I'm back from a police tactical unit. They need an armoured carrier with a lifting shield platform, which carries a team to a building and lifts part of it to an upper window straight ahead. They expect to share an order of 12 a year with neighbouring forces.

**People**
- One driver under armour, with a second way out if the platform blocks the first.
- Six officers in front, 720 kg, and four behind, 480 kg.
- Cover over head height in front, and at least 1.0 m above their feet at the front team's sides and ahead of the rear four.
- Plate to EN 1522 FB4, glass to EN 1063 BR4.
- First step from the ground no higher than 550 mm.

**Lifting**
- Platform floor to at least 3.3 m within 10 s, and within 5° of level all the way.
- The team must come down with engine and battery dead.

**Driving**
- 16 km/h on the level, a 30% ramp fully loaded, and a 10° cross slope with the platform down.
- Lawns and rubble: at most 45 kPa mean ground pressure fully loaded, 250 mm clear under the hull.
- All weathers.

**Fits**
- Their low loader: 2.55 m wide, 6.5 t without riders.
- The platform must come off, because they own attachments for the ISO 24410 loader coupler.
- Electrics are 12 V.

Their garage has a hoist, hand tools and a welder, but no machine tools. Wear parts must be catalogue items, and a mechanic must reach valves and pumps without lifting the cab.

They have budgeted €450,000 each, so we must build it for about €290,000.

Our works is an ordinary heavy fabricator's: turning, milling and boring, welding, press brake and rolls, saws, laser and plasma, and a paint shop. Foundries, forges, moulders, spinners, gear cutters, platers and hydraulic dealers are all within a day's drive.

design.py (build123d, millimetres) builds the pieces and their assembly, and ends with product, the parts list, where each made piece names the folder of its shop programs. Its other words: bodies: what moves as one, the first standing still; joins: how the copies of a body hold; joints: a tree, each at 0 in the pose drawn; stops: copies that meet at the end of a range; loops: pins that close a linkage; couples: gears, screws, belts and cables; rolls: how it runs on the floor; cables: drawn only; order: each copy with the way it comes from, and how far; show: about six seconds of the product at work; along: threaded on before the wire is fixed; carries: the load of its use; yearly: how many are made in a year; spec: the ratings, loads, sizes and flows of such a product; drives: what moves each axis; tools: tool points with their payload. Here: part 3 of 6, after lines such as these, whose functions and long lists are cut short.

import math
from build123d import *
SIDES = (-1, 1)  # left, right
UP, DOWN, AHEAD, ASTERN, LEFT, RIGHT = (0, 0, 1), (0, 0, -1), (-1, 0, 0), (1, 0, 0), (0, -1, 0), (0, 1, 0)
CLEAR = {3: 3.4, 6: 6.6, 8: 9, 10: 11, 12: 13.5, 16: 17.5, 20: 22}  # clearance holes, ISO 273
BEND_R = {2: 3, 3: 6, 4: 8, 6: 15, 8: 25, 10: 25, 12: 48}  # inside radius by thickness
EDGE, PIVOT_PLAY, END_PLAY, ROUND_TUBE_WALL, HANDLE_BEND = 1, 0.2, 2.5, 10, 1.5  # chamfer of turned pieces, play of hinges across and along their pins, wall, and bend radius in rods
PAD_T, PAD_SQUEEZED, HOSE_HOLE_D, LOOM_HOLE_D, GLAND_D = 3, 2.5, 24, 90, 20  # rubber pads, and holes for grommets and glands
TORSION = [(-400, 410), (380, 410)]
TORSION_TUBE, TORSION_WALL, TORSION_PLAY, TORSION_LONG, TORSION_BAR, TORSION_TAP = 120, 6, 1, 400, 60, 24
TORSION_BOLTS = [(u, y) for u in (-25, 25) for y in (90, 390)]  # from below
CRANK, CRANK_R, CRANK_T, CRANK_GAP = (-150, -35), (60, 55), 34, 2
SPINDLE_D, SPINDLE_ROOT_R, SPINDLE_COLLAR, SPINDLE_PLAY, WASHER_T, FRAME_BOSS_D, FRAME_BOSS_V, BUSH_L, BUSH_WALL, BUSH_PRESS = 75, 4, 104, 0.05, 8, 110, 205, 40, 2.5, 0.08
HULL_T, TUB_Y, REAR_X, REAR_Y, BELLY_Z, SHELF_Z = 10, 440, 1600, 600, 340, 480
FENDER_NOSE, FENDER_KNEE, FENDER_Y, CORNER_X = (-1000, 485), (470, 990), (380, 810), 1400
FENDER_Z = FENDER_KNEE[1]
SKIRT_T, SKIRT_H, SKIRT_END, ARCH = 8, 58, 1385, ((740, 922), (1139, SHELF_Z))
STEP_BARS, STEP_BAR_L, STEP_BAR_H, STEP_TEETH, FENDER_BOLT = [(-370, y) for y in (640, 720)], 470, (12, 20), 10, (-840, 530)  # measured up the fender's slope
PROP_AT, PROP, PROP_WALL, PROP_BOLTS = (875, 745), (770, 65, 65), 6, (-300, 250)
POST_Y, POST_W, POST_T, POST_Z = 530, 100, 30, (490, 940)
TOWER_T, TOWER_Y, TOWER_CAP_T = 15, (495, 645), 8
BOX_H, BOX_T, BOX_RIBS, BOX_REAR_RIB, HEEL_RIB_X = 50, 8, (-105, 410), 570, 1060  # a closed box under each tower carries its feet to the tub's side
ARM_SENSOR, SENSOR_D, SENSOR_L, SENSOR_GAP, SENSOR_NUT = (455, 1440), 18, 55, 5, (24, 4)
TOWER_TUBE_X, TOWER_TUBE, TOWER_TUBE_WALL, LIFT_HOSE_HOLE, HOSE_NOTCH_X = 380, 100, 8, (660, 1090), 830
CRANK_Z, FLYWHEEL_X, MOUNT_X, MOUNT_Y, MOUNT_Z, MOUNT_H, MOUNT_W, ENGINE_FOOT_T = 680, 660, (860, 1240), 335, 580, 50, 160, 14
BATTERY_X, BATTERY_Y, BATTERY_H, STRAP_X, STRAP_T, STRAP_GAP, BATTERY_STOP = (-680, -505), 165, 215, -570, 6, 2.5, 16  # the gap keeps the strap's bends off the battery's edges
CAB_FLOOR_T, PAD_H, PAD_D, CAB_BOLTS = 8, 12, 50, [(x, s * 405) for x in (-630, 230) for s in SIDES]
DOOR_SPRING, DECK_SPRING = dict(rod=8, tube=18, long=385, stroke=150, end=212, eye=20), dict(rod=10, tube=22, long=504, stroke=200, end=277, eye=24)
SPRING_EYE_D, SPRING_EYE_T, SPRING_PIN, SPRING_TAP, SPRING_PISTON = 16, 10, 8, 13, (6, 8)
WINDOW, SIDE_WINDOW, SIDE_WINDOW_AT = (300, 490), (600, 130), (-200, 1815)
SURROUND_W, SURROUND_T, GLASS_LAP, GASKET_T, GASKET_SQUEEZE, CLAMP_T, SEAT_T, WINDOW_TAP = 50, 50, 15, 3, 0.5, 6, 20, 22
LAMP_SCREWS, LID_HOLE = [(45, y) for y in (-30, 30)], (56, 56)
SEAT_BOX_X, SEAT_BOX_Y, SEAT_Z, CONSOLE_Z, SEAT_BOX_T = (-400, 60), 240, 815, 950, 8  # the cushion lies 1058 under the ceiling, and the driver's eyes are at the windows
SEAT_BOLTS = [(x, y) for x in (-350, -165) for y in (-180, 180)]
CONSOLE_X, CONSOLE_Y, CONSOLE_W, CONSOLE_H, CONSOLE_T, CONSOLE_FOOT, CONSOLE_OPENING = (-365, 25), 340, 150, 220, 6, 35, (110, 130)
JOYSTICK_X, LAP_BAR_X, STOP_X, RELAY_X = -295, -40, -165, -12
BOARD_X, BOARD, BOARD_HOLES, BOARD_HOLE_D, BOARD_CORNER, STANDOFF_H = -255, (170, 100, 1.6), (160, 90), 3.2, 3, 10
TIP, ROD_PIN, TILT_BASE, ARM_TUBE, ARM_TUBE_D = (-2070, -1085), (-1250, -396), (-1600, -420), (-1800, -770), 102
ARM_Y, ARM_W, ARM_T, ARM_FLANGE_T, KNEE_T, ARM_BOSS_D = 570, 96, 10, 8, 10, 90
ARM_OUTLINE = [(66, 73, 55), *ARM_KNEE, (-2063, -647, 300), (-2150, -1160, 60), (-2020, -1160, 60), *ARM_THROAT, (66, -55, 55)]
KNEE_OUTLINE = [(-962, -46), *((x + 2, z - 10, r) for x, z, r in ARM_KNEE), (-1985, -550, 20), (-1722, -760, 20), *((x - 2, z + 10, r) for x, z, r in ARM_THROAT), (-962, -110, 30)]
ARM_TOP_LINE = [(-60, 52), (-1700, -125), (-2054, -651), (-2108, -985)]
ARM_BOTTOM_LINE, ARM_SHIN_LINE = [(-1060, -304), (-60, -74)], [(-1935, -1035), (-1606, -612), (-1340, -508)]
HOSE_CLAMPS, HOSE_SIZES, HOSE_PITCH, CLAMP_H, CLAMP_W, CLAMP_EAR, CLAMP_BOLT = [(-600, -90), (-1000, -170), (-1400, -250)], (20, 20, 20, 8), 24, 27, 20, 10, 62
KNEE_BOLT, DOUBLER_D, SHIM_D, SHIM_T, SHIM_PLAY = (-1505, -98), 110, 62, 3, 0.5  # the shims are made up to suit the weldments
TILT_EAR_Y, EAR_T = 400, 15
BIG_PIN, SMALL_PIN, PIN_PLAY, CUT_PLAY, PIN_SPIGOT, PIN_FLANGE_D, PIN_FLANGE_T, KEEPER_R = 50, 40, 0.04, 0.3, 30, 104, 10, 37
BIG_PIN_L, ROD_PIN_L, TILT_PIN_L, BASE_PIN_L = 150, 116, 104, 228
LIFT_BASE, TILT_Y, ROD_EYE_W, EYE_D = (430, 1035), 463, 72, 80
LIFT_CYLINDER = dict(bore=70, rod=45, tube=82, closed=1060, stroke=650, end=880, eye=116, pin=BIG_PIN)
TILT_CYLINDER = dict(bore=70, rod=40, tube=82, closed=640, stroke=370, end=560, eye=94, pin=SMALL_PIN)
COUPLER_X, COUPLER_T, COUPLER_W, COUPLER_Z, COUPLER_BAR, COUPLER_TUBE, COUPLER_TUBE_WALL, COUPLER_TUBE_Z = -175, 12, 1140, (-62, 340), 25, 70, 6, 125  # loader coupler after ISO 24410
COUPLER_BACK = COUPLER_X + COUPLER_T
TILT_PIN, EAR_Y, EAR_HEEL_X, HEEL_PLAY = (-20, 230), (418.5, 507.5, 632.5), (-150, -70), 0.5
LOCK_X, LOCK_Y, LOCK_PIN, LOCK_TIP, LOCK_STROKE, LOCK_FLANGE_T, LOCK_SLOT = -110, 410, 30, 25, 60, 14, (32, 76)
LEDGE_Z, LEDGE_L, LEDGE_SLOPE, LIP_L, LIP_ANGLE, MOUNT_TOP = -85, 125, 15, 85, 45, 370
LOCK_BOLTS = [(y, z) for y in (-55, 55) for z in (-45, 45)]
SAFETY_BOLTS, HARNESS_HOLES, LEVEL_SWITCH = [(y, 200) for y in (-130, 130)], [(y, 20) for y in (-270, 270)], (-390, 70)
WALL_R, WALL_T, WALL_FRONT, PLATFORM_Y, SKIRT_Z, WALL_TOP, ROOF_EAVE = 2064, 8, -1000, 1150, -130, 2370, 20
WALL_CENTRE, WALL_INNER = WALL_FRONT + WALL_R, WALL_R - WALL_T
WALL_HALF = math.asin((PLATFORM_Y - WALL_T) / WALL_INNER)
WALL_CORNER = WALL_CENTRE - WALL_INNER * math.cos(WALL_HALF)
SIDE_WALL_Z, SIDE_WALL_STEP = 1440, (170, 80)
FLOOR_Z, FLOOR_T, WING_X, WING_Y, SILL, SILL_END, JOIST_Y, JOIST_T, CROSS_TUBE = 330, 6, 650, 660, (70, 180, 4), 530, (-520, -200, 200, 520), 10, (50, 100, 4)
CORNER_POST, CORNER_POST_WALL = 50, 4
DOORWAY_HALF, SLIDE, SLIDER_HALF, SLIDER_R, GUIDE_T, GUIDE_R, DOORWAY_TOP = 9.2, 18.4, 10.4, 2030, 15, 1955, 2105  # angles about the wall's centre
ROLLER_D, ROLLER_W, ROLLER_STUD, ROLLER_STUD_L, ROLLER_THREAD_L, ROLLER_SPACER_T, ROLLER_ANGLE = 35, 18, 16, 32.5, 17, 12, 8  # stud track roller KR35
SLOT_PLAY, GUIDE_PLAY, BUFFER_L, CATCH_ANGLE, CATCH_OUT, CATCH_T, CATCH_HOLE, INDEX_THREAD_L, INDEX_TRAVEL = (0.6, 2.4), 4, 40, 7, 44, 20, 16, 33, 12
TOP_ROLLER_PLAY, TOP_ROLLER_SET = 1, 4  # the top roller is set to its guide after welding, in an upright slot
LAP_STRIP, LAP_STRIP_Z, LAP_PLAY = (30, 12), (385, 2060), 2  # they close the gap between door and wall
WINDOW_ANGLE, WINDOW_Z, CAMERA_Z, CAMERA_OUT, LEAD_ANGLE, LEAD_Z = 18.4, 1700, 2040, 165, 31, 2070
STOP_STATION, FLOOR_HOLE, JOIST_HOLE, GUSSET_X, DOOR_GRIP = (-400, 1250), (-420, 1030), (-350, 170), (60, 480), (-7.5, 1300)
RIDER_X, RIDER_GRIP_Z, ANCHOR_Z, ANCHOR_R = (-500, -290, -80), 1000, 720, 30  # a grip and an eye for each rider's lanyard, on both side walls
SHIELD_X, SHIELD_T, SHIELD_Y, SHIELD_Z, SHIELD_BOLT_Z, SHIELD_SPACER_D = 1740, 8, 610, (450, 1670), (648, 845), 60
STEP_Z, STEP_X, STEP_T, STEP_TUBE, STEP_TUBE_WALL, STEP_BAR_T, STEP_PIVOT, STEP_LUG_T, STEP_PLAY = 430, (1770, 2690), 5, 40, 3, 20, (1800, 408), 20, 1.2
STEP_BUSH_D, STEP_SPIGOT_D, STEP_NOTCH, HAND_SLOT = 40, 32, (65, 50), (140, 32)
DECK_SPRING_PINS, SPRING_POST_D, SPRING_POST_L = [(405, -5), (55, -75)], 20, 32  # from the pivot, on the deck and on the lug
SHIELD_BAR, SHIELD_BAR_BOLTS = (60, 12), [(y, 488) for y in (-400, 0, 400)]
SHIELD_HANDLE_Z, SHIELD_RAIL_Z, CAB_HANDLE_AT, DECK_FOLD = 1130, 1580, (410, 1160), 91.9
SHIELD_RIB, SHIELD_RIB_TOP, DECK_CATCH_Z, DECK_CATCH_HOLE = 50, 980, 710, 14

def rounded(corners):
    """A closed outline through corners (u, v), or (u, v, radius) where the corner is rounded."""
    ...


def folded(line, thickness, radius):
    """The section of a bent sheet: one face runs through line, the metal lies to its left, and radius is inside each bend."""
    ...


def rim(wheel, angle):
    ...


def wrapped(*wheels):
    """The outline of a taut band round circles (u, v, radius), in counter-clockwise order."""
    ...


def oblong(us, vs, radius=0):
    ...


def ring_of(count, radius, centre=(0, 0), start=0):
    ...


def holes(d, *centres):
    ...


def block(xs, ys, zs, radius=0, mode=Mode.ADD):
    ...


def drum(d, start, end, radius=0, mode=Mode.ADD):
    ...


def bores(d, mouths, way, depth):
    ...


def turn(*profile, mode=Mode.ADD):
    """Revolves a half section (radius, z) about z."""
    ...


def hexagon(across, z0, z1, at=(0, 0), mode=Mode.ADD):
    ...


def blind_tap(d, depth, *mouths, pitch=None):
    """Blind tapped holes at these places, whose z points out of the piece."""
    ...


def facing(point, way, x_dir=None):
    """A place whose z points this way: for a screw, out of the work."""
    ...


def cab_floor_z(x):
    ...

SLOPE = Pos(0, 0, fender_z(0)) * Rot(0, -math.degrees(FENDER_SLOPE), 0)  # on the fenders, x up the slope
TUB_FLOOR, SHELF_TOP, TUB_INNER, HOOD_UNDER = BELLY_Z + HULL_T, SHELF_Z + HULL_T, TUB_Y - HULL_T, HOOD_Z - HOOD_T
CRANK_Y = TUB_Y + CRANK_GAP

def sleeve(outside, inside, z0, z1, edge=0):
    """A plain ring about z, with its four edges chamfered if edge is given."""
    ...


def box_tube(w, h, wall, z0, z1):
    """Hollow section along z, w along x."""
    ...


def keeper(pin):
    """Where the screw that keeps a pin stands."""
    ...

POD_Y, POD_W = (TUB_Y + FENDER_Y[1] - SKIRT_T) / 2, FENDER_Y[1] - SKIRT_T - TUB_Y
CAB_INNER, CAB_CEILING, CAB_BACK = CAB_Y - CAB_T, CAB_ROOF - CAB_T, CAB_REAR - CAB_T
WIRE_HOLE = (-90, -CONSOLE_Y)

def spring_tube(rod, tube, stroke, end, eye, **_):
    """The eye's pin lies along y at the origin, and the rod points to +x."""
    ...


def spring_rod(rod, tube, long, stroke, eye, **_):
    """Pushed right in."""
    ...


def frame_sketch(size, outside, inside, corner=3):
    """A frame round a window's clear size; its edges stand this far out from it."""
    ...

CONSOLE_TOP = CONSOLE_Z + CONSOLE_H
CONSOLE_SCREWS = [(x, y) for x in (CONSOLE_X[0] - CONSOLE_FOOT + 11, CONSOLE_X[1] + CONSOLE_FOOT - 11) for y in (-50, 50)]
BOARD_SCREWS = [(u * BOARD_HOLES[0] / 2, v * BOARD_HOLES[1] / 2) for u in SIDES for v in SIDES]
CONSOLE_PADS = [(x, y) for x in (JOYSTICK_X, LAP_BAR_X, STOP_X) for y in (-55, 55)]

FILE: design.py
def console_shelf(side):
    x0, x1 = SEAT_BOX_X
    places = {6: [(x, CONSOLE_Y + y) for x, y in CONSOLE_SCREWS], LOOM_HOLE_D: [(WIRE_HOLE[0], CONSOLE_Y)]}
    if side < 0:  # board and safety relay
        places[3] = [(BOARD_X + x, CONSOLE_Y + y) for x, y in BOARD_SCREWS]
        places[6] += [(RELAY_X, CONSOLE_Y + y) for _, y in CONSOLE_PADS[:2]]
    with BuildPart() as shelf:
        with BuildSketch(Plane.YZ.offset(x0)):
            add(folded([(CAB_INNER, CONSOLE_Z), (SEAT_BOX_Y, CONSOLE_Z), (SEAT_BOX_Y, 600)], SEAT_BOX_T, BEND_R[SEAT_BOX_T]))
        extrude(amount=x1 - x0)
        with BuildSketch(Plane.XZ):  # the leg stands on the sloping floor
            add(rounded([(x0, 600), (x1, 600), (x1, cab_floor_z(x1)), (x0, cab_floor_z(x0))]))
        extrude(amount=-CAB_INNER, mode=Mode.SUBTRACT)
        for d, centres in places.items():
            bores(d, [(*at, CONSOLE_Z) for at in centres], DOWN, SEAT_BOX_T)
        if side < 0:
            mirror(about=Plane.XZ, mode=Mode.REPLACE)
    return shelf.part


def make_left_console_shelf():
    return console_shelf(-1)


def make_right_console_shelf():
    return console_shelf(1)


def make_seat():
    """Its back ends under the hatch."""
    z = SEAT_Z
    with BuildPart() as seat:
        block((-368, -135), (-225, 225), (z, z + 6))
        block((-360, -140), (-150, 150), (z + 2, z + 100), 10)  # suspension, with the seat switch
        block((-430, 30), (-215, 215), (z + 85, z + 185), 40)
        with Locations(Pos(55, 0, z + 150) * Rot(0, 9, 0)):
            block((-50, 50), (-225, 225), (-40, 530), 42)
        bores(CLEAR[8], [(*at, z) for at in SEAT_BOLTS], UP, 6)
    return seat.part


def make_console():
    x0, x1 = CONSOLE_X
    z = CONSOLE_Z + CONSOLE_T
    with BuildPart() as console:
        with BuildSketch(Plane.XZ):
            add(folded([(x1 + CONSOLE_FOOT, z), (x1, z), (x1, CONSOLE_TOP), (x0, CONSOLE_TOP), (x0, z), (x0 - CONSOLE_FOOT, z)], CONSOLE_T, BEND_R[CONSOLE_T]))
        extrude(amount=CONSOLE_W / 2, both=True)
        bores(CLEAR[6], [(*at, CONSOLE_Z) for at in CONSOLE_SCREWS], UP, CONSOLE_T)
        bores(6, [(*at, CONSOLE_TOP) for at in CONSOLE_PADS], DOWN, CONSOLE_T)
        bores(76, [(JOYSTICK_X, 0, CONSOLE_TOP)], DOWN, CONSOLE_T)
        bores(32, [(x, 0, CONSOLE_TOP) for x in (LAP_BAR_X, STOP_X)], DOWN, CONSOLE_T)
        with BuildSketch(Plane.YZ.offset(x0)):  # a hand reaches the board's fuses through here
            with Locations((0, CONSOLE_Z + CONSOLE_H / 2)):
                RectangleRounded(*CONSOLE_OPENING, 20)
        extrude(amount=CONSOLE_T, mode=Mode.SUBTRACT)
    return console.part


def console_pad(long):
    """The foot by which a control is screwed down."""
    block((-long / 2, long / 2), (-66, 66), (0, 5))
    bores(CLEAR[6], [(0, y, 0) for _, y in CONSOLE_PADS[:2]], UP, 5)


def make_joystick():
    with BuildPart() as stick:
        console_pad(96)
        turn((0, -90), (36, -90, 5), (36, 0), (44, 0), (44, 18), (34, 26), (36, 38), (24, 46), (26, 58), (12, 68), (12, 85), (20, 100, 20), (18, 170, 40), (26, 205, 14), (0, 215))
    return stick.part


def make_lap_bar():
    with BuildPart() as bar:
        console_pad(70)
        block((-44, 20), (-30, 30), (2, 70), 8)  # pivot, with its switch
        drum(28, (-26, 0, 45), (-26, 100, 45))
        block((-245, -8), (85, 110), (27, 63), 10)
        drum(50, (-230, 90, 45), (-230, 440, 45), 18)
    return bar.part


def make_safety_relay():
    with BuildPart() as relay:
        console_pad(45)
        block((-22.5, 22.5), (-44, 44), (1, 115), 2)
    return relay.part


def make_level_switch():
    with BuildPart() as switch:
        console_pad(60)
        block((-30, 30), (-35, 35), (1, 36), 5)
    return switch.part


def make_stop_station():
    with BuildPart() as box:
        console_pad(60)
        block((-34, 34), (-34, 34), (1, 56), 5)
        drum(30, (0, 0, 50), (0, 0, 67))
        bores(18.2, [(0, 0, 67)], DOWN, 14)
        bores(24, [(0, 0, 63)], DOWN, 10)
    return box.part


def make_stop_button():
    with BuildPart() as button:
        turn((0, 60), (11.5, 60), (11.5, 63), (9, 63), (9, 74), (20, 74), (20, 93, 9), (0, 93))
    return button.part


def make_engine_panel():
    with BuildPart() as panel:
        console_pad(60)
        block((-34, 34), (-44, 44), (1, 40), 4)
        block((-2, 2), (-34, -8), (35, 68), 1)  # key
        drum(26, (-14, 22, 35), (-14, 22, 58), 3)  # hand throttle
        block((8, 28), (22, 38), (35, 46), 2)  # lamp switch
        block((8, 28), (0, 16), (35, 46), 2)  # park switch
        drum(14, (19, -22, 35), (19, -22, 45), 2)  # reset button
    return panel.part


def make_screen():
    """Its arm holds it ahead of the driver, beside the door's window."""
    with BuildPart() as screen:
        console_pad(60)
        block((-15, 15), (-20, 20), (2, 345))
        drum(26, (0, 0, 328), (-300, -20, 328))
        block((-335, -285), (-35, -5), (310, 346), 6)
        with Locations(Pos(-315, -20, 410) * Rot(0, 0, -30)):
            block((-22, 22), (-100, 100), (-70, 70), 8)
            block((20, 24), (-88, 88), (-55, 58), mode=Mode.SUBTRACT)
    return screen.part


def make_interlock_board():
    with BuildPart() as board:
        with BuildSketch():
            RectangleRounded(*BOARD[:2], BOARD_CORNER)
            holes(BOARD_HOLE_D, *BOARD_SCREWS)
        extrude(amount=BOARD[2])
    return board.part


def make_board_standoff():
    with BuildPart() as post:
        hexagon(5.5, 0, STANDOFF_H)
        drum(3, (0, 0, -6), (0, 0, 0))
        bores(3, [(0, 0, STANDOFF_H)], DOWN, 6)
    return post.part


# Arms, pins and cylinders

ARM_GAP = ARM_W - 2 * ARM_T
ARM_INNER = ARM_Y - ARM_W / 2


CLAMP_SLOPE = math.atan2(HOSE_CLAMPS[0][1] - HOSE_CLAMPS[1][1], HOSE_CLAMPS[0][0] - HOSE_CLAMPS[1][0])


def arm_side(d, screws):
    with BuildPart() as side:
        with BuildSketch(Plane.XZ):
            add(rounded(ARM_OUTLINE))
            holes(ARM_BOSS_D + CUT_PLAY, (0, 0), TIP)
            holes(SMALL_PIN, ROD_PIN, TILT_BASE)
            holes(d, *screws)
        extrude(amount=ARM_T / 2, both=True)
    return side.part


def make_inner_arm_side():
    return arm_side(8, [at for clamp in HOSE_CLAMPS for at in ring_of(2, CLAMP_BOLT, clamp, math.degrees(CLAMP_SLOPE) + 90)])


def make_outer_arm_side():
    return arm_side(CLEAR[10], [keeper(ROD_PIN), KNEE_BOLT])


def make_pin_doubler():
    """Doubles the arm's inner plate round a cylinder's pin, as the knee plate does the outer."""
    return sleeve(DOUBLER_D, SMALL_PIN, 0, ARM_T)


def make_knee_plate():
    with BuildPart() as knee:
        with BuildSketch(Plane.XZ):
            add(rounded(KNEE_OUTLINE))
            holes(SMALL_PIN, ROD_PIN, TILT_BASE)
            holes(10, keeper(ROD_PIN), KNEE_BOLT)
        extrude(amount=KNEE_T / 2, both=True)
    return knee.part


def arm_flange(line):
    with BuildPart() as flange:
        with BuildSketch(Plane.XZ):
            add(folded(line, ARM_FLANGE_T, 80))
        extrude(amount=ARM_GAP / 2, both=True)
    return flange.part


def make_arm_top():
    return arm_flange(ARM_TOP_LINE)


def make_arm_bottom():
    return arm_flange(ARM_BOTTOM_LINE)


def make_arm_shin():
    return arm_flange(ARM_SHIN_LINE)


def make_arm_tube():
    return sleeve(ARM_TUBE_D, ARM_TUBE_D - 2 * ROUND_TUBE_WALL, -ARM_INNER, ARM_INNER)


def make_tilt_ear():
    with BuildPart() as ear:
        with BuildSketch(Plane.XZ):
            add(wrapped((*ARM_TUBE, 72), (*TILT_BASE, 60)))
            holes(ARM_TUBE_D + CUT_PLAY, ARM_TUBE)
            holes(SMALL_PIN, TILT_BASE)
            holes(10, keeper(TILT_BASE))
        extrude(amount=EAR_T / 2, both=True)
    return ear.part


HOSE_SEATS = [(d / 2, (k - 1.5) * HOSE_PITCH) for k, d in enumerate(HOSE_SIZES)]


def make_hose_clamp():
    """Holds three hoses and a lead against the arm's inner face, y = 0. Made-up hoses are laid in from the side."""
    half = [(0, CLAMP_BOLT + 10), (CLAMP_EAR, CLAMP_BOLT + 10, 2), (CLAMP_EAR, 2 * HOSE_PITCH + 3, 1), (CLAMP_H, 2 * HOSE_PITCH + 3, 8)]
    with BuildPart() as clamp:
        with BuildSketch(Plane.YZ):
            add(rounded([*half, *((p[0], -p[1], *p[2:]) for p in half[::-1])]))
            for d, (_, across) in zip(HOSE_SIZES, HOSE_SEATS):
                with Locations((0, across)):
                    SlotOverall(2 * d, d, mode=Mode.SUBTRACT)
        extrude(amount=CLAMP_W / 2, both=True)
        bores(CLEAR[8], [(0, 0, s * CLAMP_BOLT) for s in SIDES], RIGHT, CLAMP_EAR)
    return clamp.part


def grommet(hole, bore):
    r = hole / 2 + 0.2
    with BuildPart() as bush:
        turn((bore / 2, -12), (r - 0.8, -12), (r, -9), (r, 0), (r + 2.5, 0), (r + 2.5, 3, 1), (bore / 2, 3))
    return bush.part


def make_hose_grommet():
    return grommet(HOSE_HOLE_D, 20.5)


def make_loom_grommet():
    return grommet(LOOM_HOLE_D, LOOM_HOLE_D - 10)


def make_cable_gland():
    with BuildPart() as gland:
        turn((0, -8), (GLAND_D / 2, -8, 0.7), (GLAND_D / 2, 0), (12, 0), (12, 27, 5), (0, 27))
        hexagon(25, 0, 6.5)
        hexagon(25, 7.5, 17)
        bores(13, [(0, 0, -8)], UP, 35)
    return gland.part


SOCKET_THREAD, SOCKET_FLANGE_T, SOCKET_TAIL, PLUG_THREAD_L, PLUG_L = 16, 4, 15, 8.5, 55  # M12 circular connector, IEC 61076-2-101


def make_harness_socket():
    with BuildPart() as socket:
        turn((0, -SOCKET_TAIL), (SOCKET_THREAD / 2, -SOCKET_TAIL), (SOCKET_THREAD / 2, 0), (10, 0), (10, SOCKET_FLANGE_T), (6, SOCKET_FLANGE_T), (6, -5), (0, -5))
    return socket.part


def make_harness_plug():
    """z = 0 is the socket's face."""
    with BuildPart() as plug:
        turn((0, -PLUG_THREAD_L), (6, -PLUG_THREAD_L), (6, 0), (10, 0), (10, 5.5), (9.5, 5.5), (9.5, PLUG_L - PLUG_THREAD_L, 2), (0, PLUG_L - PLUG_THREAD_L))
    return plug.part


def make_arm_boss():
    return sleeve(ARM_BOSS_D, BIG_PIN + 2 * BUSH_WALL, 0, BUSH_L, EDGE)


def make_arm_bush():
    return sleeve(BIG_PIN + 2 * BUSH_WALL + BUSH_PRESS, BIG_PIN, 0, BUSH_L, 0.5)


def make_arm_shim():
    return sleeve(SHIM_D, BIG_PIN + 0.1, 0, SHIM_T)


GREASE_D, GREASE_DEEP, NIPPLE_TAP, SPIGOT_L = 5, 56, 8, PIN_FLANGE_T + 2
CROSS_HOLE_D, CROSS_HOLE_Z = 4, SPIGOT_L - GREASE_DEEP + 6


def pin(d, long):
    """z = 0 is the shoulder that the flange is welded on. Grease passes down the axis and out by a cross hole."""
    r, spigot = (d - PIN_PLAY) / 2, PIN_SPIGOT / 2
    with BuildPart() as bar:
        turn((0, -long), (r - 2, -long), (r, 2 - long), (r, 0), (spigot, 0), (spigot, SPIGOT_L - 1), (spigot - 1, SPIGOT_L), (0, SPIGOT_L))
        mouth = SPIGOT_L
        turn((0, mouth), (3, mouth), (3, mouth - NIPPLE_TAP), (GREASE_D / 2, mouth - NIPPLE_TAP), (GREASE_D / 2, mouth - GREASE_DEEP), (0, mouth - GREASE_DEEP - 0.3 * GREASE_D), mode=Mode.SUBTRACT)
        bores(CROSS_HOLE_D, [(0, 0, CROSS_HOLE_Z)], ASTERN, d)
    return bar.part


def make_pivot_pin():
    return pin(BIG_PIN, BIG_PIN_L)


def make_rod_pin():
    return pin(SMALL_PIN, ROD_PIN_L)


def make_tilt_rod_pin():
    return pin(SMALL_PIN, TILT_PIN_L)


def make_tilt_base_pin():
    return pin(SMALL_PIN, BASE_PIN_L)


def make_pin_flange():
    with BuildPart() as flange:
        with BuildSketch():
            Circle(PIN_FLANGE_D / 2)
            holes(PIN_SPIGOT + CUT_PLAY, (0, 0))
            holes(CLEAR[10], (KEEPER_R, 0))
        extrude(amount=PIN_FLANGE_T)
    return flange.part


def make_grease_nipple():
    with BuildPart() as nipple:
        turn((0, -5.5), (3, -5.5), (3, 3), (2.45, 4.4), (2.45, 5.8), (3.25, 6.8), (3.25, 7.9), (1.6, 10.5), (0, 10.5))
        hexagon(7, 0, 3)
    return nipple.part


PISTON_FROM, PISTON_L = 60, 45


def barrel(bore, rod, tube, closed, stroke, end, eye, pin):
    """The base pin lies along y at the origin and the rod points to +x. A holding valve sits on top, with a steel line to the rod end."""
    top = tube / 2
    with BuildPart() as case:
        drum(EYE_D, (0, -eye / 2, 0), (0, eye / 2, 0), 2)
        drum(tube - 20, (20, 0, 0), (50, 0, 0))
        drum(tube, (44, 0, 0), (end, 0, 0), 3)
        block((150, 240), (-28, 28), (top - 12, top + 42), 4)
        drum(14, (235, 0, top + 14), (end - 75, 0, top + 14))
        drum(26, (end - 75, 0, top - 8), (end - 75, 0, top + 24), 3)
        bores(bore, [(PISTON_FROM, 0, 0)], ASTERN, stroke + PISTON_L)
        bores(rod + 0.1, [(end, 0, 0)], AHEAD, end - PISTON_FROM)
        bores(pin + 0.1, [(0, -eye / 2, 0)], RIGHT, eye)
    return case.part


def piston_rod(bore, rod, closed, **_):
    with BuildPart() as ram:
        drum(bore - 0.1, (PISTON_FROM, 0, 0), (PISTON_FROM + PISTON_L, 0, 0))
        drum(rod, (PISTON_FROM, 0, 0), (closed - 25, 0, 0))
        drum(EYE_D, (closed, -ROD_EYE_W / 2, 0), (closed, ROD_EYE_W / 2, 0), 2)
        bores(SMALL_PIN + 0.1, [(closed, -ROD_EYE_W / 2, 0)], RIGHT, ROD_EYE_W)
    return ram.part


def make_lift_barrel():
    return barrel(**LIFT_CYLINDER)


def make_lift_rod():
    return piston_rod(**LIFT_CYLINDER)


def make_tilt_barrel():
    return barrel(**TILT_CYLINDER)


def make_tilt_rod():
    return piston_rod(**TILT_CYLINDER)


# Coupler

BAR_AT = (COUPLER_X + COUPLER_BAR / 2, COUPLER_Z[1] - COUPLER_BAR / 2)
LOCK_HOLES = [(s * LOCK_Y + y, z) for s in SIDES for y, z in LOCK_BOLTS]


def make_coupler_face():
    with BuildPart() as face:
        with BuildSketch(Plane.YZ.offset(COUPLER_X)):
            add(oblong((-COUPLER_W / 2, COUPLER_W / 2), (COUPLER_Z[0], BAR_AT[1] - math.sqrt(COUPLER_T * (COUPLER_BAR - COUPLER_T)))))
            holes(10, *LOCK_HOLES)
            holes(CLEAR[16], *SAFETY_BOLTS)
            holes(50, *HARNESS_HOLES)
        extrude(amount=COUPLER_T)
    return face.part


def make_coupler_bar():
    with BuildPart() as bar:
        Cylinder(COUPLER_BAR / 2, COUPLER_W)
    return bar.part


def make_coupler_tube():
    half = EAR_Y[-1] + EAR_T / 2
    return box_tube(COUPLER_TUBE, COUPLER_TUBE, COUPLER_TUBE_WALL, -half, half)


def ledge_z(x):
    return LEDGE_Z - (x - COUPLER_X) * math.tan(math.radians(LEDGE_SLOPE))


def coupler_ear(foot, pins):
    with BuildPart() as ear:
        with BuildSketch(Plane.XZ):
            add(rounded([*foot, (26, 280, 44), (COUPLER_BACK, 280)]))
            with Locations((COUPLER_BACK, COUPLER_TUBE_Z)):
                RectangleRounded(2 * COUPLER_TUBE, COUPLER_TUBE + CUT_PLAY, 10, mode=Mode.SUBTRACT)
            for d, (x, z) in pins:
                holes(d, (x, z))
                holes(10, (x - KEEPER_R, z))
        extrude(amount=EAR_T / 2, both=True)
    return ear.part


def make_coupler_ear():
    """Its heel draws the platform's sloping ledge down as it swings in, and keeps the lip from climbing off the bar."""
    heel = [(x, ledge_z(x) + HEEL_PLAY, 5) for x in EAR_HEEL_X]
    return coupler_ear([(COUPLER_BACK, COUPLER_Z[0]), *heel, (68, -50, 58)], [(BIG_PIN, (0, 0)), (SMALL_PIN, TILT_PIN)])


def make_rod_ear():
    """Ends above the lock cylinder."""
    return coupler_ear([(COUPLER_BACK, COUPLER_TUBE_Z), (-60, COUPLER_TUBE_Z), (26, 205, 44)], [(SMALL_PIN, TILT_PIN)])


def make_lock_cylinder():
    with BuildPart() as body:
        block((COUPLER_BACK, COUPLER_BACK + LOCK_FLANGE_T), (-70, 70), (COUPLER_Z[0], 65))
        block((COUPLER_BACK + 5, LOCK_X + 30), (-32, 32), (-85, 65), 5)
        bores(40, [(LOCK_X, 0, -45)], UP, LOCK_STROKE + 30)
        bores(LOCK_PIN + 0.1, [(LOCK_X, 0, -85)], UP, 45)
        bores(CLEAR[10], [(COUPLER_BACK, *at) for at in LOCK_BOLTS], ASTERN, LOCK_FLANGE_T)
    return body.part


def make_lock_pin():
    """Its tip passes through the slot in the platform's ledge."""
    with BuildPart() as bolt:
        tip, shoulder = ledge_z(LOCK_X) - 22, ledge_z(LOCK_X - LOCK_PIN / 2) + 2
        turn((0, tip), (LOCK_TIP / 2 - 4, tip), (LOCK_TIP / 2, tip + 7), (LOCK_TIP / 2, shoulder), (LOCK_PIN / 2, shoulder), (LOCK_PIN / 2, -45), (19.95, -45), (19.95, -15), (0, -15))
    return bolt.part


# Platform. Its curved pieces have their origin at the wall's centre; an angle counts from straight ahead to the left.

MOUNT_X0 = COUPLER_X - HULL_T
FLOOR_UNDER, SILL_Y = FLOOR_Z - FLOOR_T, PLATFORM_Y - WALL_T - SILL[0]
CROSS_X = (WALL_CORNER + 15 + CROSS_TUBE[0] / 2, MOUNT_X0 - CROSS_TUBE[0] / 2)
SEAT_SIZE = [size + 2 * SURROUND_W for size in WINDOW]
SLIDER_INNER, GUIDE_TOP = SLIDER_R - WALL_T, FLOOR_Z + GUIDE_T
SLIDER_ROLLERS = [(-ROLLER_ANGLE, GUIDE_TOP + ROLLER_D / 2), (ROLLER_ANGLE, GUIDE_TOP + ROLLER_D / 2), (0, DOORWAY_TOP - ROLLER_D / 2 - TOP_ROLLER_PLAY)]

CATCH_Z, CATCH_FOOT = DOORWAY_TOP - INDEX_THREAD_L - GUIDE_PLAY, SLIDER_INNER - 0.2
CATCH_R = CATCH_FOOT - CATCH_OUT
SLOT, BUFFER = (SLIDER_INNER - SLOT_PLAY[0], SLIDER_R + SLOT_PLAY[1]), math.degrees(BUFFER_L / SLIDER_R)


def radial(angle, radius, z, outward=True):
    """A place on the wall's curve, with y up and z along the radius."""
    way = Vector(*rim((0, 0, -1), math.radians(angle)))
    out = way if outward else -way
    return facing(way * radius + Vector(0, 0, z), out, Vector(UP).cross(out))


def arc_plate(radii, zs, angles, mode=Mode.ADD):
    """Adds, or cuts, a part of a ring about z."""
    revolve(Rot(0, 0, 180 + angles[0]) * (Plane.XZ * oblong(radii, zs)), Axis.Z, angles[1] - angles[0], mode=mode)


def window_cut(radius, angle):
    """The opening that a window seat is welded into."""
    half, high = math.degrees(math.asin((SEAT_SIZE[0] + CUT_PLAY) / 2 / (radius - WALL_T))), (SEAT_SIZE[1] + CUT_PLAY) / 2
    arc_plate((radius - 2 * WALL_T, radius + WALL_T), (WINDOW_Z - high, WINDOW_Z + high), (angle - half, angle + half), Mode.SUBTRACT)


# The roof is rolled about an axis that slopes at 45 degrees, so that it arches as high as the wall bulges.
ROOF_CHORD, ROOF_FOOT = WALL_R * math.sin(WALL_HALF), WALL_R * math.cos(WALL_HALF)
ROOF_SAG = (WALL_R - ROOF_FOOT) / math.sqrt(2)
ROOF_R = (ROOF_CHORD**2 + ROOF_SAG**2) / (2 * ROOF_SAG)


def under_roof(y):
    """The height at which the wall's outer face meets the roof."""
    return WALL_TOP + math.sqrt(2) * (ROOF_SAG - ROOF_R + math.sqrt(ROOF_R**2 - y * y)) + ROOF_FOOT - math.sqrt(WALL_R**2 - y * y)


def make_front_wall():
    with BuildPart() as wall:
        arc_plate((WALL_INNER, WALL_R), (SKIRT_Z, WALL_TOP), (-math.degrees(WALL_HALF), math.degrees(WALL_HALF)))
        with BuildSketch(Plane.YZ):
            with BuildLine():
                top = Spline(*((y, under_roof(y)) for y in range(-PLATFORM_Y, PLATFORM_Y + 1, 100)))
                Polyline(top @ 1, (PLATFORM_Y, WALL_TOP + 10), (-PLATFORM_Y, WALL_TOP + 10), top @ 0)
            make_face()
        extrude(amount=-2 * WALL_R, mode=Mode.SUBTRACT)
        arc_plate((WALL_INNER - WALL_T, WALL_R + WALL_T), (GUIDE_TOP, DOORWAY_TOP), (-DOORWAY_HALF, DOORWAY_HALF), Mode.SUBTRACT)
        for s in SIDES:
            window_cut(WALL_R, s * WINDOW_ANGLE)
        with Locations(*(radial(s * LEAD_ANGLE, WALL_R, LEAD_Z) for s in SIDES)):  # glands for the camera leads
            Cylinder(GLAND_D / 2, 4 * WALL_T, mode=Mode.SUBTRACT)
    return wall.part


def make_platform_roof():
    apex = ROOF_SAG + ROOF_EAVE
    with BuildPart() as roof:
        with BuildSketch(Plane.YZ):
            with Locations((0, -ROOF_R)):
                Circle(ROOF_R)
            Rectangle(2 * PLATFORM_Y, 4 * apex, mode=Mode.INTERSECT)
        vault = extrude(amount=2 * apex, both=True, mode=Mode.PRIVATE)
        with BuildSketch(Plane.XZ):
            add(rounded([(0, -apex), (apex + 30, 30), (-apex - 30, 30)]))
        wedge = extrude(amount=2 * PLATFORM_Y, both=True, mode=Mode.PRIVATE)
        thicken(vault.faces().filter_by(GeomType.CYLINDER)[0].intersect(wedge).faces()[0], amount=WALL_T)
    return roof.part


def make_side_wall():
    step_x, step_z = WALL_CORNER + SIDE_WALL_STEP[0], SIDE_WALL_Z + SIDE_WALL_STEP[1]
    with BuildPart() as wall:
        with BuildSketch(Plane.XZ):
            add(rounded([(WALL_CORNER, SKIRT_Z), (0, SKIRT_Z, 60), (0, SIDE_WALL_Z, 30), (step_x, SIDE_WALL_Z, 10), (step_x, step_z, 15), (WALL_CORNER, step_z)]))
        extrude(amount=WALL_T / 2, both=True)
    return wall.part


def make_corner_post():
    with BuildPart() as post:
        add(box_tube(CORNER_POST, CORNER_POST, CORNER_POST_WALL, FLOOR_Z, WALL_TOP - 5))
        bores(10, [(CORNER_POST / 2, 0, FLOOR_Z + 15)], AHEAD, CORNER_POST_WALL)  # drain
    return post.part


def make_platform_floor():
    y = PLATFORM_Y - WALL_T
    half = [(WALL_CORNER, y), (WING_X, y, 20), (WING_X, WING_Y, 20), (MOUNT_X0, WING_Y)]
    with BuildPart() as floor:
        with BuildSketch(Plane.XY.offset(FLOOR_UNDER)):
            with Locations((WALL_CENTRE, 0)):
                Circle(WALL_INNER)
            add(oblong((WALL_FRONT, WALL_CORNER), (-y, y)), mode=Mode.INTERSECT)
            add(rounded([*half, *((p[0], -p[1], *p[2:]) for p in half[::-1])]))
            holes(HOSE_HOLE_D, *((FLOOR_HOLE[0], s * FLOOR_HOLE[1]) for s in SIDES))
        extrude(amount=FLOOR_T)
    return floor.part


def make_sill():
    return box_tube(*SILL, WALL_CORNER + 6, SILL_END)


def make_sill_tail():
    """Shuts the sill's end and runs on as a step."""
    foot = FLOOR_UNDER - SILL[1]
    with BuildPart() as tail:
        with BuildSketch(Plane.XZ):
            add(folded([(SILL_END, FLOOR_UNDER), (SILL_END, foot), (WING_X, foot)], JOIST_T, BEND_R[JOIST_T]))
        extrude(amount=SILL[0] / 2, both=True)
    return tail.part


def make_cross_tube():
    return box_tube(*CROSS_TUBE, -SILL_Y, SILL_Y)


def make_joist():
    front, rear, low = CROSS_X[0] + CROSS_TUBE[0] / 2, CROSS_X[1] - CROSS_TUBE[0] / 2, FLOOR_UNDER - CROSS_TUBE[1]
    with BuildPart() as joist:
        with BuildSketch(Plane.XZ):
            add(rounded([(front, FLOOR_UNDER), (front, low), (rear, COUPLER_Z[0], 20), (MOUNT_X0, COUPLER_Z[0]), (MOUNT_X0, low), (rear, low, 6), (rear, FLOOR_UNDER)]))
            holes(LOOM_HOLE_D, JOIST_HOLE)
        extrude(amount=JOIST_T / 2, both=True)
    return joist.part


def make_wing_gusset():
    with BuildPart() as gusset:
        with BuildSketch(Plane.YZ):
            add(rounded([(SILL_Y, FLOOR_UNDER), (WING_Y + 20, FLOOR_UNDER), (WING_Y + 20, FLOOR_UNDER - 15), (SILL_Y, FLOOR_UNDER - SILL[1] + 2 * SILL[2])]))
        extrude(amount=JOIST_T / 2, both=True)
    return gusset.part


LEDGE = Pos(COUPLER_X, 0, LEDGE_Z) * Rot(0, LEDGE_SLOPE, 0)
LIP = Pos(COUPLER_X, 0, BAR_AT[1] + COUPLER_BAR / 2 * math.tan(math.radians(45 + LIP_ANGLE / 2))) * Rot(0, LIP_ANGLE, 0)


def make_mount_plate():
    """Its ledge takes the lock pins."""
    with BuildPart() as plate:
        with BuildSketch(Plane.XZ):
            add(folded([rim((COUPLER_X, LEDGE_Z, LEDGE_L), math.radians(-LEDGE_SLOPE)), (COUPLER_X, LEDGE_Z), (COUPLER_X, MOUNT_TOP)], HULL_T, BEND_R[HULL_T]))
        extrude(amount=COUPLER_W / 2, both=True)
        with BuildSketch(Plane(LEDGE)):
            with Locations(*(((LOCK_X - COUPLER_X) / math.cos(math.radians(LEDGE_SLOPE)), s * LOCK_Y) for s in SIDES)):
                RectangleRounded(*LOCK_SLOT, 6)
        extrude(amount=-HULL_T, mode=Mode.SUBTRACT)
        bores(CLEAR[16], [(COUPLER_X, *at) for at in SAFETY_BOLTS], AHEAD, HULL_T)
        bores(SOCKET_THREAD, [(COUPLER_X, *at) for at in HARNESS_HOLES], AHEAD, HULL_T)
        bores(6, [(COUPLER_X, LEVEL_SWITCH[0] + y, LEVEL_SWITCH[1]) for _, y in CONSOLE_PADS[:2]], AHEAD, HULL_T)
    return plate.part


def make_mount_lip():
    """Hooks over the coupler's bar."""
    with BuildPart() as lip:
        block((0, LIP_L), (-COUPLER_W / 2, COUPLER_W / 2), (0, HULL_T))
    return lip.part


def make_window_seat():
    with BuildPart() as seat:
        with BuildSketch():
            frame_sketch(WINDOW, SURROUND_W, 0)
        extrude(amount=-SEAT_T)
    return seat.part


def make_sliding_door():
    with BuildPart() as door:
        arc_plate((SLIDER_INNER, SLIDER_R), (FLOOR_Z + 3, DOORWAY_TOP + GUIDE_T + 10), (-SLIDER_HALF, SLIDER_HALF))
        window_cut(SLIDER_R, 0)
        *lower, (_, top) = SLIDER_ROLLERS
        with Locations(*(radial(angle, SLIDER_R, z) for angle, z in lower)):
            Cylinder((ROLLER_STUD + PIVOT_PLAY) / 2, 4 * WALL_T, mode=Mode.SUBTRACT)
        half, high = math.degrees((ROLLER_STUD + CUT_PLAY) / 2 / SLIDER_INNER), ROLLER_STUD / 2 + TOP_ROLLER_SET
        arc_plate((SLIDER_INNER - WALL_T, SLIDER_R + WALL_T), (top - high, top + high), (-half, half), Mode.SUBTRACT)
    return door.part


def make_lap_strip():
    with BuildPart() as strip:
        with BuildSketch():
            add(oblong((-LAP_STRIP[0] / 2, LAP_STRIP[0] / 2), LAP_STRIP_Z))
        extrude(amount=LAP_STRIP[1])
    return strip.part


def make_anchor_eye():
    """z = 0 lies on the wall."""
    r = ANCHOR_R
    with BuildPart() as eye:
        with BuildSketch(Plane.XZ):
            add(rounded([(-r - 15, 0), (r + 15, 0), (r - 4, 2 * r, r - 6), (4 - r, 2 * r, r - 6)]))
            holes(r, (0, r))
        extrude(amount=JOIST_T / 2, both=True)
    return eye.part


def make_door_guide():
    """The door runs in its slot, between a rubber buffer at each end; the index bolt enters one of the two holes."""
    ends = (-SLIDER_HALF - BUFFER, SLIDER_HALF + SLIDE + BUFFER)
    with BuildPart() as guide:
        arc_plate((GUIDE_R, WALL_INNER), (0, GUIDE_T), (ends[0] - 1, ends[1] + 1))
        arc_plate(SLOT, (0, GUIDE_T), ends, Mode.SUBTRACT)
        bores(CATCH_HOLE, [radial(CATCH_ANGLE + run, CATCH_R, 0).position for run in (0, SLIDE)], UP, GUIDE_T)
    return guide.part


def make_door_buffer():
    with BuildPart() as buffer:
        arc_plate(SLOT, (0, GUIDE_T), (0, BUFFER))
    return buffer.part


def make_door_roller():
    r = ROLLER_STUD / 2
    with BuildPart() as wheel:
        turn((0, -ROLLER_STUD_L), (r, -ROLLER_STUD_L, 1), (r, 0), (13, 0), (13, 1), (ROLLER_D / 2, 1, 1), (ROLLER_D / 2, 1 + ROLLER_W, 1), (0, 1 + ROLLER_W))
        hexagon(8, ROLLER_W - 5, ROLLER_W + 1, mode=Mode.SUBTRACT)
    return wheel.part


def make_roller_spacer():
    return sleeve(2 * ROLLER_STUD, ROLLER_STUD + CUT_PLAY, 0, ROLLER_SPACER_T)


def make_catch_bracket():
    """z = 0 lies on the door, or on the rear shield."""
    with BuildPart() as bracket:
        with BuildSketch(Plane.XZ):
            add(rounded([(-28, 0), (28, 0), (28, CATCH_OUT + 26, 20), (-28, CATCH_OUT + 26, 20)]))
            holes(20, (0, CATCH_OUT))
        extrude(amount=CATCH_T / 2, both=True)
    return bracket.part


def make_index_bolt():
    with BuildPart() as body:
        drum(20, (0, 0, -INDEX_THREAD_L), (0, 0, 0))
        hexagon(22, 0, 10)
        bores(12.06, [(0, 0, 10)], DOWN, INDEX_THREAD_L + 10)
        bores(15, [(0, 0, -10)], DOWN, 15)  # spring room
    return body.part


def make_index_plunger():
    tip = -INDEX_THREAD_L - INDEX_TRAVEL
    with BuildPart() as plunger:
        turn((0, tip), (5, tip), (6, tip + 1), (6, -25), (7.3, -25), (7.3, -22), (6, -22), (6, 10.3), (10, 10.3), (10, 22, 4), (16.5, 30, 3), (14, 42, 6), (0, 42))
    return plunger.part


def make_camera_bracket():
    """x = 0 lies on the wall."""
    with BuildPart() as bracket:
        with BuildSketch():
            add(rounded([(0, -50), (0, 50), (-CAMERA_OUT - 50, 50, 20), (-CAMERA_OUT - 50, -50, 20)]))
            holes(8, *((x - CAMERA_OUT, y) for x, y in LAMP_SCREWS))
        extrude(amount=-JOIST_T)
    return bracket.part


def make_stop_pad():
    with BuildPart() as pad:
        with BuildSketch():
            RectangleRounded(80, 140, 10)
            holes(6, *((0, y) for _, y in CONSOLE_PADS[:2]))
        extrude(amount=JOIST_T)
    return pad.part


# Rear shield and deck

SHIELD_BACK, STEP_BAR_Y = SHIELD_X + SHIELD_T, SHIELD_Y - STEP_LUG_T - STEP_BAR_T - STEP_PLAY
SHIELD_BOLTS = [(s * POST_Y, z) for s in SIDES for z in SHIELD_BOLT_Z]
STEP_TUBES = [STEP_X[0] + 90 + k * (STEP_X[1] - STEP_X[0] - 90 - STEP_TUBE / 2) / 2 for k in range(3)]


def make_rear_shield():
    with BuildPart() as shield:
        with BuildSketch(Plane.YZ.offset(SHIELD_X)):
            add(rounded([(-SHIELD_Y, SHIELD_Z[0]), (SHIELD_Y, SHIELD_Z[0]), (SHIELD_Y, SHIELD_Z[1], 70), (-SHIELD_Y, SHIELD_Z[1], 70)]))
            holes(CLEAR[20], *SHIELD_BOLTS)
            holes(CLEAR[12], *SHIELD_BAR_BOLTS)
        extrude(amount=SHIELD_T)
    return shield.part


def make_shield_bar():
    """Stiffens the shield's lower edge between the ribs."""
    (high, thick), half, z = SHIELD_BAR, SHIELD_Y - STEP_LUG_T - 10, SHIELD_BAR_BOLTS[0][1]
    with BuildPart() as bar:
        with BuildSketch(Plane.YZ.offset(SHIELD_X)):
            add(oblong((-half, half), (z - high / 2, z + high / 2), 5))
            holes(12, *SHIELD_BAR_BOLTS)
        extrude(amount=-thick)
    return bar.part


def make_shield_spacer():
    return sleeve(SHIELD_SPACER_D, CLEAR[20], 0, SHIELD_X - REAR_X - POST_T, EDGE)


def make_shield_rib():
    """Carries the deck's moment from the hinge lug up to the bolts."""
    deep, toe = SHIELD_X - SHIELD_RIB, SHIELD_X - 15
    with BuildPart() as rib:
        with BuildSketch(Plane.XZ):
            add(rounded([(SHIELD_X, SHIELD_Z[0]), (SHIELD_X, SHIELD_RIB_TOP), (toe, SHIELD_RIB_TOP, 8), (deep, 760, 100), (deep, 500, 50), (toe, SHIELD_Z[0], 8)]))
        extrude(amount=STEP_LUG_T / 2, both=True)
    return rib.part


DECK_PINS = [(STEP_PIVOT[0] + u, STEP_PIVOT[1] + w) for u, w in DECK_SPRING_PINS]


def make_deck_hinge_lug():
    (x, z), (post_x, post_z) = STEP_PIVOT, DECK_PINS[1]
    with BuildPart() as lug:
        with BuildSketch(Plane.XZ):
            add(rounded([(SHIELD_BACK, z + 130), (SHIELD_BACK, z - 25, 10), (post_x + 8, post_z - 30, 18), (post_x + 28, post_z + 2, 18), (x + 36, z + 34, 60)]))
            holes(STEP_SPIGOT_D, STEP_PIVOT)
        extrude(amount=STEP_LUG_T / 2, both=True)
    return lug.part


STEP_BUSH_L = STEP_BAR_T + 2 * STEP_PLAY


def make_deck_bush():
    """Its spigot lies in the lug, to which a bolt clamps it, and the deck turns on it."""
    r, spigot, bore, foot, edge = (STEP_BUSH_D - PIVOT_PLAY) / 2, (STEP_SPIGOT_D - PIN_PLAY) / 2, CLEAR[16] / 2, 1 - STEP_LUG_T, 0.5
    with BuildPart() as bush:
        turn((bore + edge, foot), (spigot - edge, foot), (spigot, foot + edge), (spigot, 0), (r, 0), (r, STEP_BUSH_L - edge), (r - edge, STEP_BUSH_L), (bore + edge, STEP_BUSH_L), (bore, STEP_BUSH_L - edge), (bore, foot + edge))
    return bush.part


def make_spring_post():
    with BuildPart() as post:
        drum(SPRING_POST_D, (0, 0, -SPRING_POST_L), (0, 0, 0))
        chamfer(post.edges().filter_by(GeomType.CIRCLE), EDGE)
        blind_tap(6, SPRING_TAP, Location())
    return post.part


def make_deck_spring_tube():
    return spring_tube(**DECK_SPRING)


def make_deck_spring_rod():
    return spring_rod(**DECK_SPRING)


def make_deck_bar():
    """Its heel reaches under the shield, and bears on it when the deck is down. Folded, it is held by an index bolt."""
    x, z = STEP_PIVOT
    low, up = STEP_Z - STEP_T - STEP_TUBE, (SHIELD_BACK + CATCH_OUT - x, DECK_CATCH_Z - z)
    with BuildPart() as bar:
        with BuildSketch(Plane.XZ):
            add(rounded([(SHIELD_X - 6, SHIELD_Z[0]), (SHIELD_X - 6, low, 20), (x + 60, low - 25, 100), (x + 500, low), (STEP_X[1], low, 5), (STEP_X[1], STEP_Z, 5), (x + 110, STEP_Z, 100), (x + 30, SHIELD_Z[0], 60)]))
            holes(STEP_BUSH_D, STEP_PIVOT)
            holes(SPRING_POST_D + PIVOT_PLAY, DECK_PINS[0])
            holes(DECK_CATCH_HOLE, rim((x, z, math.hypot(*up)), math.atan2(up[1], up[0]) - math.radians(DECK_FOLD)))
        extrude(amount=STEP_BAR_T / 2, both=True)
    return bar.part


def make_deck_plate():
    with BuildPart() as plate:
        with BuildSketch(Plane.XY.offset(STEP_Z)):
            add(oblong(STEP_X, (-STEP_BAR_Y, STEP_BAR_Y)))
            with Locations(*((STEP_X[0], s * STEP_BAR_Y) for s in SIDES)):  # room for the pivots' nuts
                RectangleRounded(*(2 * size for size in STEP_NOTCH), 10, mode=Mode.SUBTRACT)
            with Locations((STEP_TUBES[-1] - STEP_TUBE, 0)):  # a hand goes round the last tube here
                SlotOverall(*HAND_SLOT, rotation=90, mode=Mode.SUBTRACT)
        extrude(amount=-STEP_T)
    return plate.part


def make_deck_tube():
    return box_tube(STEP_TUBE, STEP_TUBE, STEP_TUBE_WALL, -STEP_BAR_Y, STEP_BAR_Y)


# Standard fasteners

HEXAGON = {6: (10, 4, 5.2, 7), 8: (13, 5.3, 6.8, 9.2), 10: (16, 6.4, 8.4, 11.9), 12: (18, 7.5, 10.8, 14.4), 16: (24, 10, 14.8, 19.6), 20: (30, 12.5, 18, 24)}  # across flats, head, nut, lock nut
SHOULDER = {8: (6, 11, 13, 5.5), 16: (12, 18, 24, 11)}  # ISO 7379: thread, its length, head, its height
WASHER = {12: (13, 24, 2.5)}  # ISO 7089: bore, outside, thickness


def make_bolt(d, long):
    across, head = HEXAGON[d][:2]
    with BuildPart() as bolt:
        hexagon(across, 0, head)
        turn((0, -long), (d / 2 - 0.6, -long), (d / 2, 0.6 - long), (d / 2, 0), (0, 0))
    return bolt.part


def make_lock_nut(d):
    across, _, metal, high = HEXAGON[d]
    with BuildPart() as nut:
        hexagon(across, 0, metal)
        turn((0, metal), (0.47 * across, metal), (0.4 * across, high), (0, high))
        bores(d, [(0, 0, 0)], UP, high)
    return nut.part


def make_thin_nut(d):
    with BuildPart() as nut:
        hexagon(HEXAGON[d][0], 0, d / 2)
        bores(d, [(0, 0, 0)], UP, d / 2)
    return nut.part


def make_washer(d):
    bore, outside, thick = WASHER[d]
    return sleeve(outside, bore, 0, thick)


def make_wedge_washer():
    return sleeve(16.6, 10.7, 0, 2)


def make_shoulder_screw(d, long):
    """z = 0 is the shoulder's seat."""
    thread, thread_l, head, head_h = SHOULDER[d]
    top = long + 0.25
    with BuildPart() as screw:
        turn((0, -thread_l), (thread / 2, -thread_l, 0.6), (thread / 2, 0), (d / 2 - 0.01, 0), (d / 2 - 0.01, top), (head / 2, top), (head / 2, top + head_h, 1), (0, top + head_h))
        hexagon(d / 2, top + head_h / 2, top + head_h, mode=Mode.SUBTRACT)
    return screw.part


def make_board_screw():
    with BuildPart() as screw:
        turn((0, -6), (1.5, -6), (1.5, 0), (2.75, 0), (2.75, 3, 0.3), (0, 3))
        hexagon(2.5, 1.5, 3, mode=Mode.SUBTRACT)
    return screw.part


# Where each copy stands, what joins it, and the order of the work

PLACES, BODIES, JOINS = {}, {"hull": []}, []
ORIGIN, ACROSS = Location(), Rot(90, 0, 0)
HAND = {-1: "left", 1: "right"}


def axis_of(place, local=UP):
    return tuple(round(v, 6) + 0 for v in (place * Pos(local)).position - place.position)


def point_of(place, *local):
    return [round(v, 3) + 0 for v in (place * Pos(*local)).position]


def out(side):
    return (0, side, 0)


def right_or_turned(side):
    """A piece drawn for the right side stands on the left when it is turned round."""
    return Rot(0, 0, 90 - 90 * side)


class Group:
    """Pieces that are put together in this order, aside from the rest."""

    def __init__(self, name, body="hull"):
        self.name, self.body, self.steps, self.onward = name, body, [], None

    def way_in(self, middle, way, travel):
        """From a piece's place outward. onward gives the rest of the way for what lies in a closed room."""
        return {"path": [tuple(Vector(way) * travel), *self.onward(middle + Vector(way) * travel)]} if self.onward else {"from": way, "travel": travel}

    def put(self, piece, places, way=None, travel=300, on=None, together=False, step=None, **joins):
        """Sets one or several copies, brought in from this way or along their own z, and joins each to the copies named."""
        places = places if isinstance(places, list) else [places]
        known = PLACES.setdefault(piece, [])
        names = [f"{piece}-{len(known) + k + 1}" for k in range(len(places))]
        known += places
        BODIES.setdefault(on or self.body, []).extend(names)
        JOINS.extend([name, other, kind] for kind, others in joins.items() for name in names for other in others)
        if together:
            self.steps[-1]["put"] += names
        else:
            self.steps.append({"put": names[:], **((step or self.way_in(sum((p.position for p in places), Vector()) / len(places), way or axis_of(places[0]), travel)) if self.steps else {})})
        return names

    def bolts(self, d, long, places, on=None, path=None, dry=False):
        """dry: a lock nut or a wedge washer keeps them tight."""
        lock = "" if dry else ", nylon patch" if d == 6 else ", thread lock"
        return self.put(f"Bolt M{d}x{long}{lock}", places, travel=long + 10, on=on, step=path and {"path": path})

    def take(self, group, way=UP, travel=1000, **step):
        self.steps += [{"group": group.name, "steps": group.steps}, {"put": ["@" + group.name], **({} if "path" in step else {"from": way, "travel": travel}), **step}]


def standing(spots, z):
    return [Pos(*at, z) for at in spots]


def weld_hull(work):
    belly = work.put("Belly plate", ORIGIN)
    sides = [work.put("Tub side", Pos(0, s * (TUB_Y - HULL_T / 2), 0), out(s), weld=belly)[0] for s in SIDES]
    rear = work.put("Rear plate", ORIGIN, ASTERN, weld=belly + sides)
    work.put("Bumper post", [Pos(0, s * POST_Y, 0) for s in SIDES], ASTERN, weld=rear)
    work.put("Torsion tube", [Pos(x, 0, z) * ACROSS for x, z in TORSION], UP, 800, weld=belly + sides)
    work.put("Battery stop", [Pos(x + s * BATTERY_STOP / 2, 0, TUB_FLOOR + BATTERY_STOP / 2) for x, s in zip(BATTERY_X, SIDES)], UP, 600, weld=belly)
    work.put("Tub baffle", ORIGIN, UP, 600, weld=belly + sides)
    inner = []
    for s, side in zip(SIDES, sides):
        work.put("Engine bracket", [Pos(x, 0, 0) * right_or_turned(s) for x in MOUNT_X], UP, 600, weld=[side])
        pod = work.put("Pod front", Pos(0, s * POD_Y, 0), out(s), 400, weld=[side])
        seats = [*(SLOPE * Pos(along, 0, 0) for along in BOX_RIBS), Pos(BOX_REAR_RIB, 0, FENDER_Z)]
        ribs = work.put("Tower rib", [seat * right_or_turned(s) for seat in seats], out(s), weld=[side])
        heel = work.put("Heel rib", Pos(HEEL_RIB_X, 0, 0) * right_or_turned(s), out(s), 400, weld=[side] + pod)
        fender = work.put(f"{HAND[s].title()} fender", ORIGIN, UP, weld=[side] + rear + ribs + heel + pod)
        web = work.put("Tower box web", Pos(0, s * (TOWER_Y[1] - HULL_T / 2), 0), out(s), weld=fender + ribs + pod)
        work.put("Tower box floor", Pos(0, s * (TUB_Y + TOWER_Y[1]) / 2, 0), DOWN, 600, weld=[side] + web + pod)
        work.put("Step bar", [SLOPE * Pos(x, s * y) for x, y in STEP_BARS], travel=40, weld=fender)
        work.put("Cab pad", [SLOPE * Pos(x, y) for x, y in CAB_BOLTS if s * y > 0], travel=40, weld=fender)
        skirt = work.put("Fender skirt", Pos(0, s * (FENDER_Y[1] - SKIRT_T / 2), 0), out(s), weld=fender)
        work.put(f"{HAND[s].title()} corner guard", ORIGIN, out(s), weld=fender + skirt + pod + rear)
        inner += work.put("Inner tower", Pos(0, s * (TOWER_Y[0] + TOWER_T / 2), 0), UP, weld=fender)
        cap = work.put("Tower cap", Pos(0, s * sum(TOWER_Y) / 2, 0), out(s), weld=inner[-1:])
        work.put("Outer tower", Pos(0, s * (TOWER_Y[1] - TOWER_T / 2), 0), out(s), weld=fender + cap)
    work.put("Tower tube", Pos(TOWER_TUBE_X, 0, HOOD_UNDER - TOWER_TUBE / 2) * ACROSS, UP, weld=inner)
    work.put("Hood ledge", ORIGIN, UP, weld=inner)
    for s, tower in zip(SIDES, inner):
        work.put("Loom grommet", facing((LIFT_HOSE_HOLE[0], s * TOWER_Y[0], LIFT_HOSE_HOLE[1]), out(-s)), travel=30, press=[tower])
        x, z = ARM_SENSOR
        work.put("Arm sensor", facing((x, s * (ARM_INNER - SENSOR_GAP), z), out(s)), out(-s), 60)
        work.put("Sensor nut", facing((x, s * TOWER_Y[0], z), out(-s)), travel=60)
        work.bolts(12, 12, SLOPE * Pos(FENDER_BOLT[0], s * FENDER_BOLT[1]))
    work.put("Arm prop", Pos(*PROP_AT, FENDER_Z))
    work.bolts(10, 16, [Pos(PROP_AT[0] + x, PROP_AT[1], FENDER_Z + PROP_WALL) for x in PROP_BOLTS])


def fit_suspension(work):
    for s in SIDES:
        for x, z in TORSION:
            case = Pos(x, 0, z) * right_or_turned(s)
            work.put("Torsion axle", case, out(s), TORSION_LONG + 20)
            work.put("Torsion crank", facing((x, s * CRANK_Y, z), out(s), (CRANK[0], 0, CRANK[1])), together=True)
            work.bolts(16, 35, [case * facing((u, y, BELLY_Z - z), DOWN) for u, y in TORSION_BOLTS])
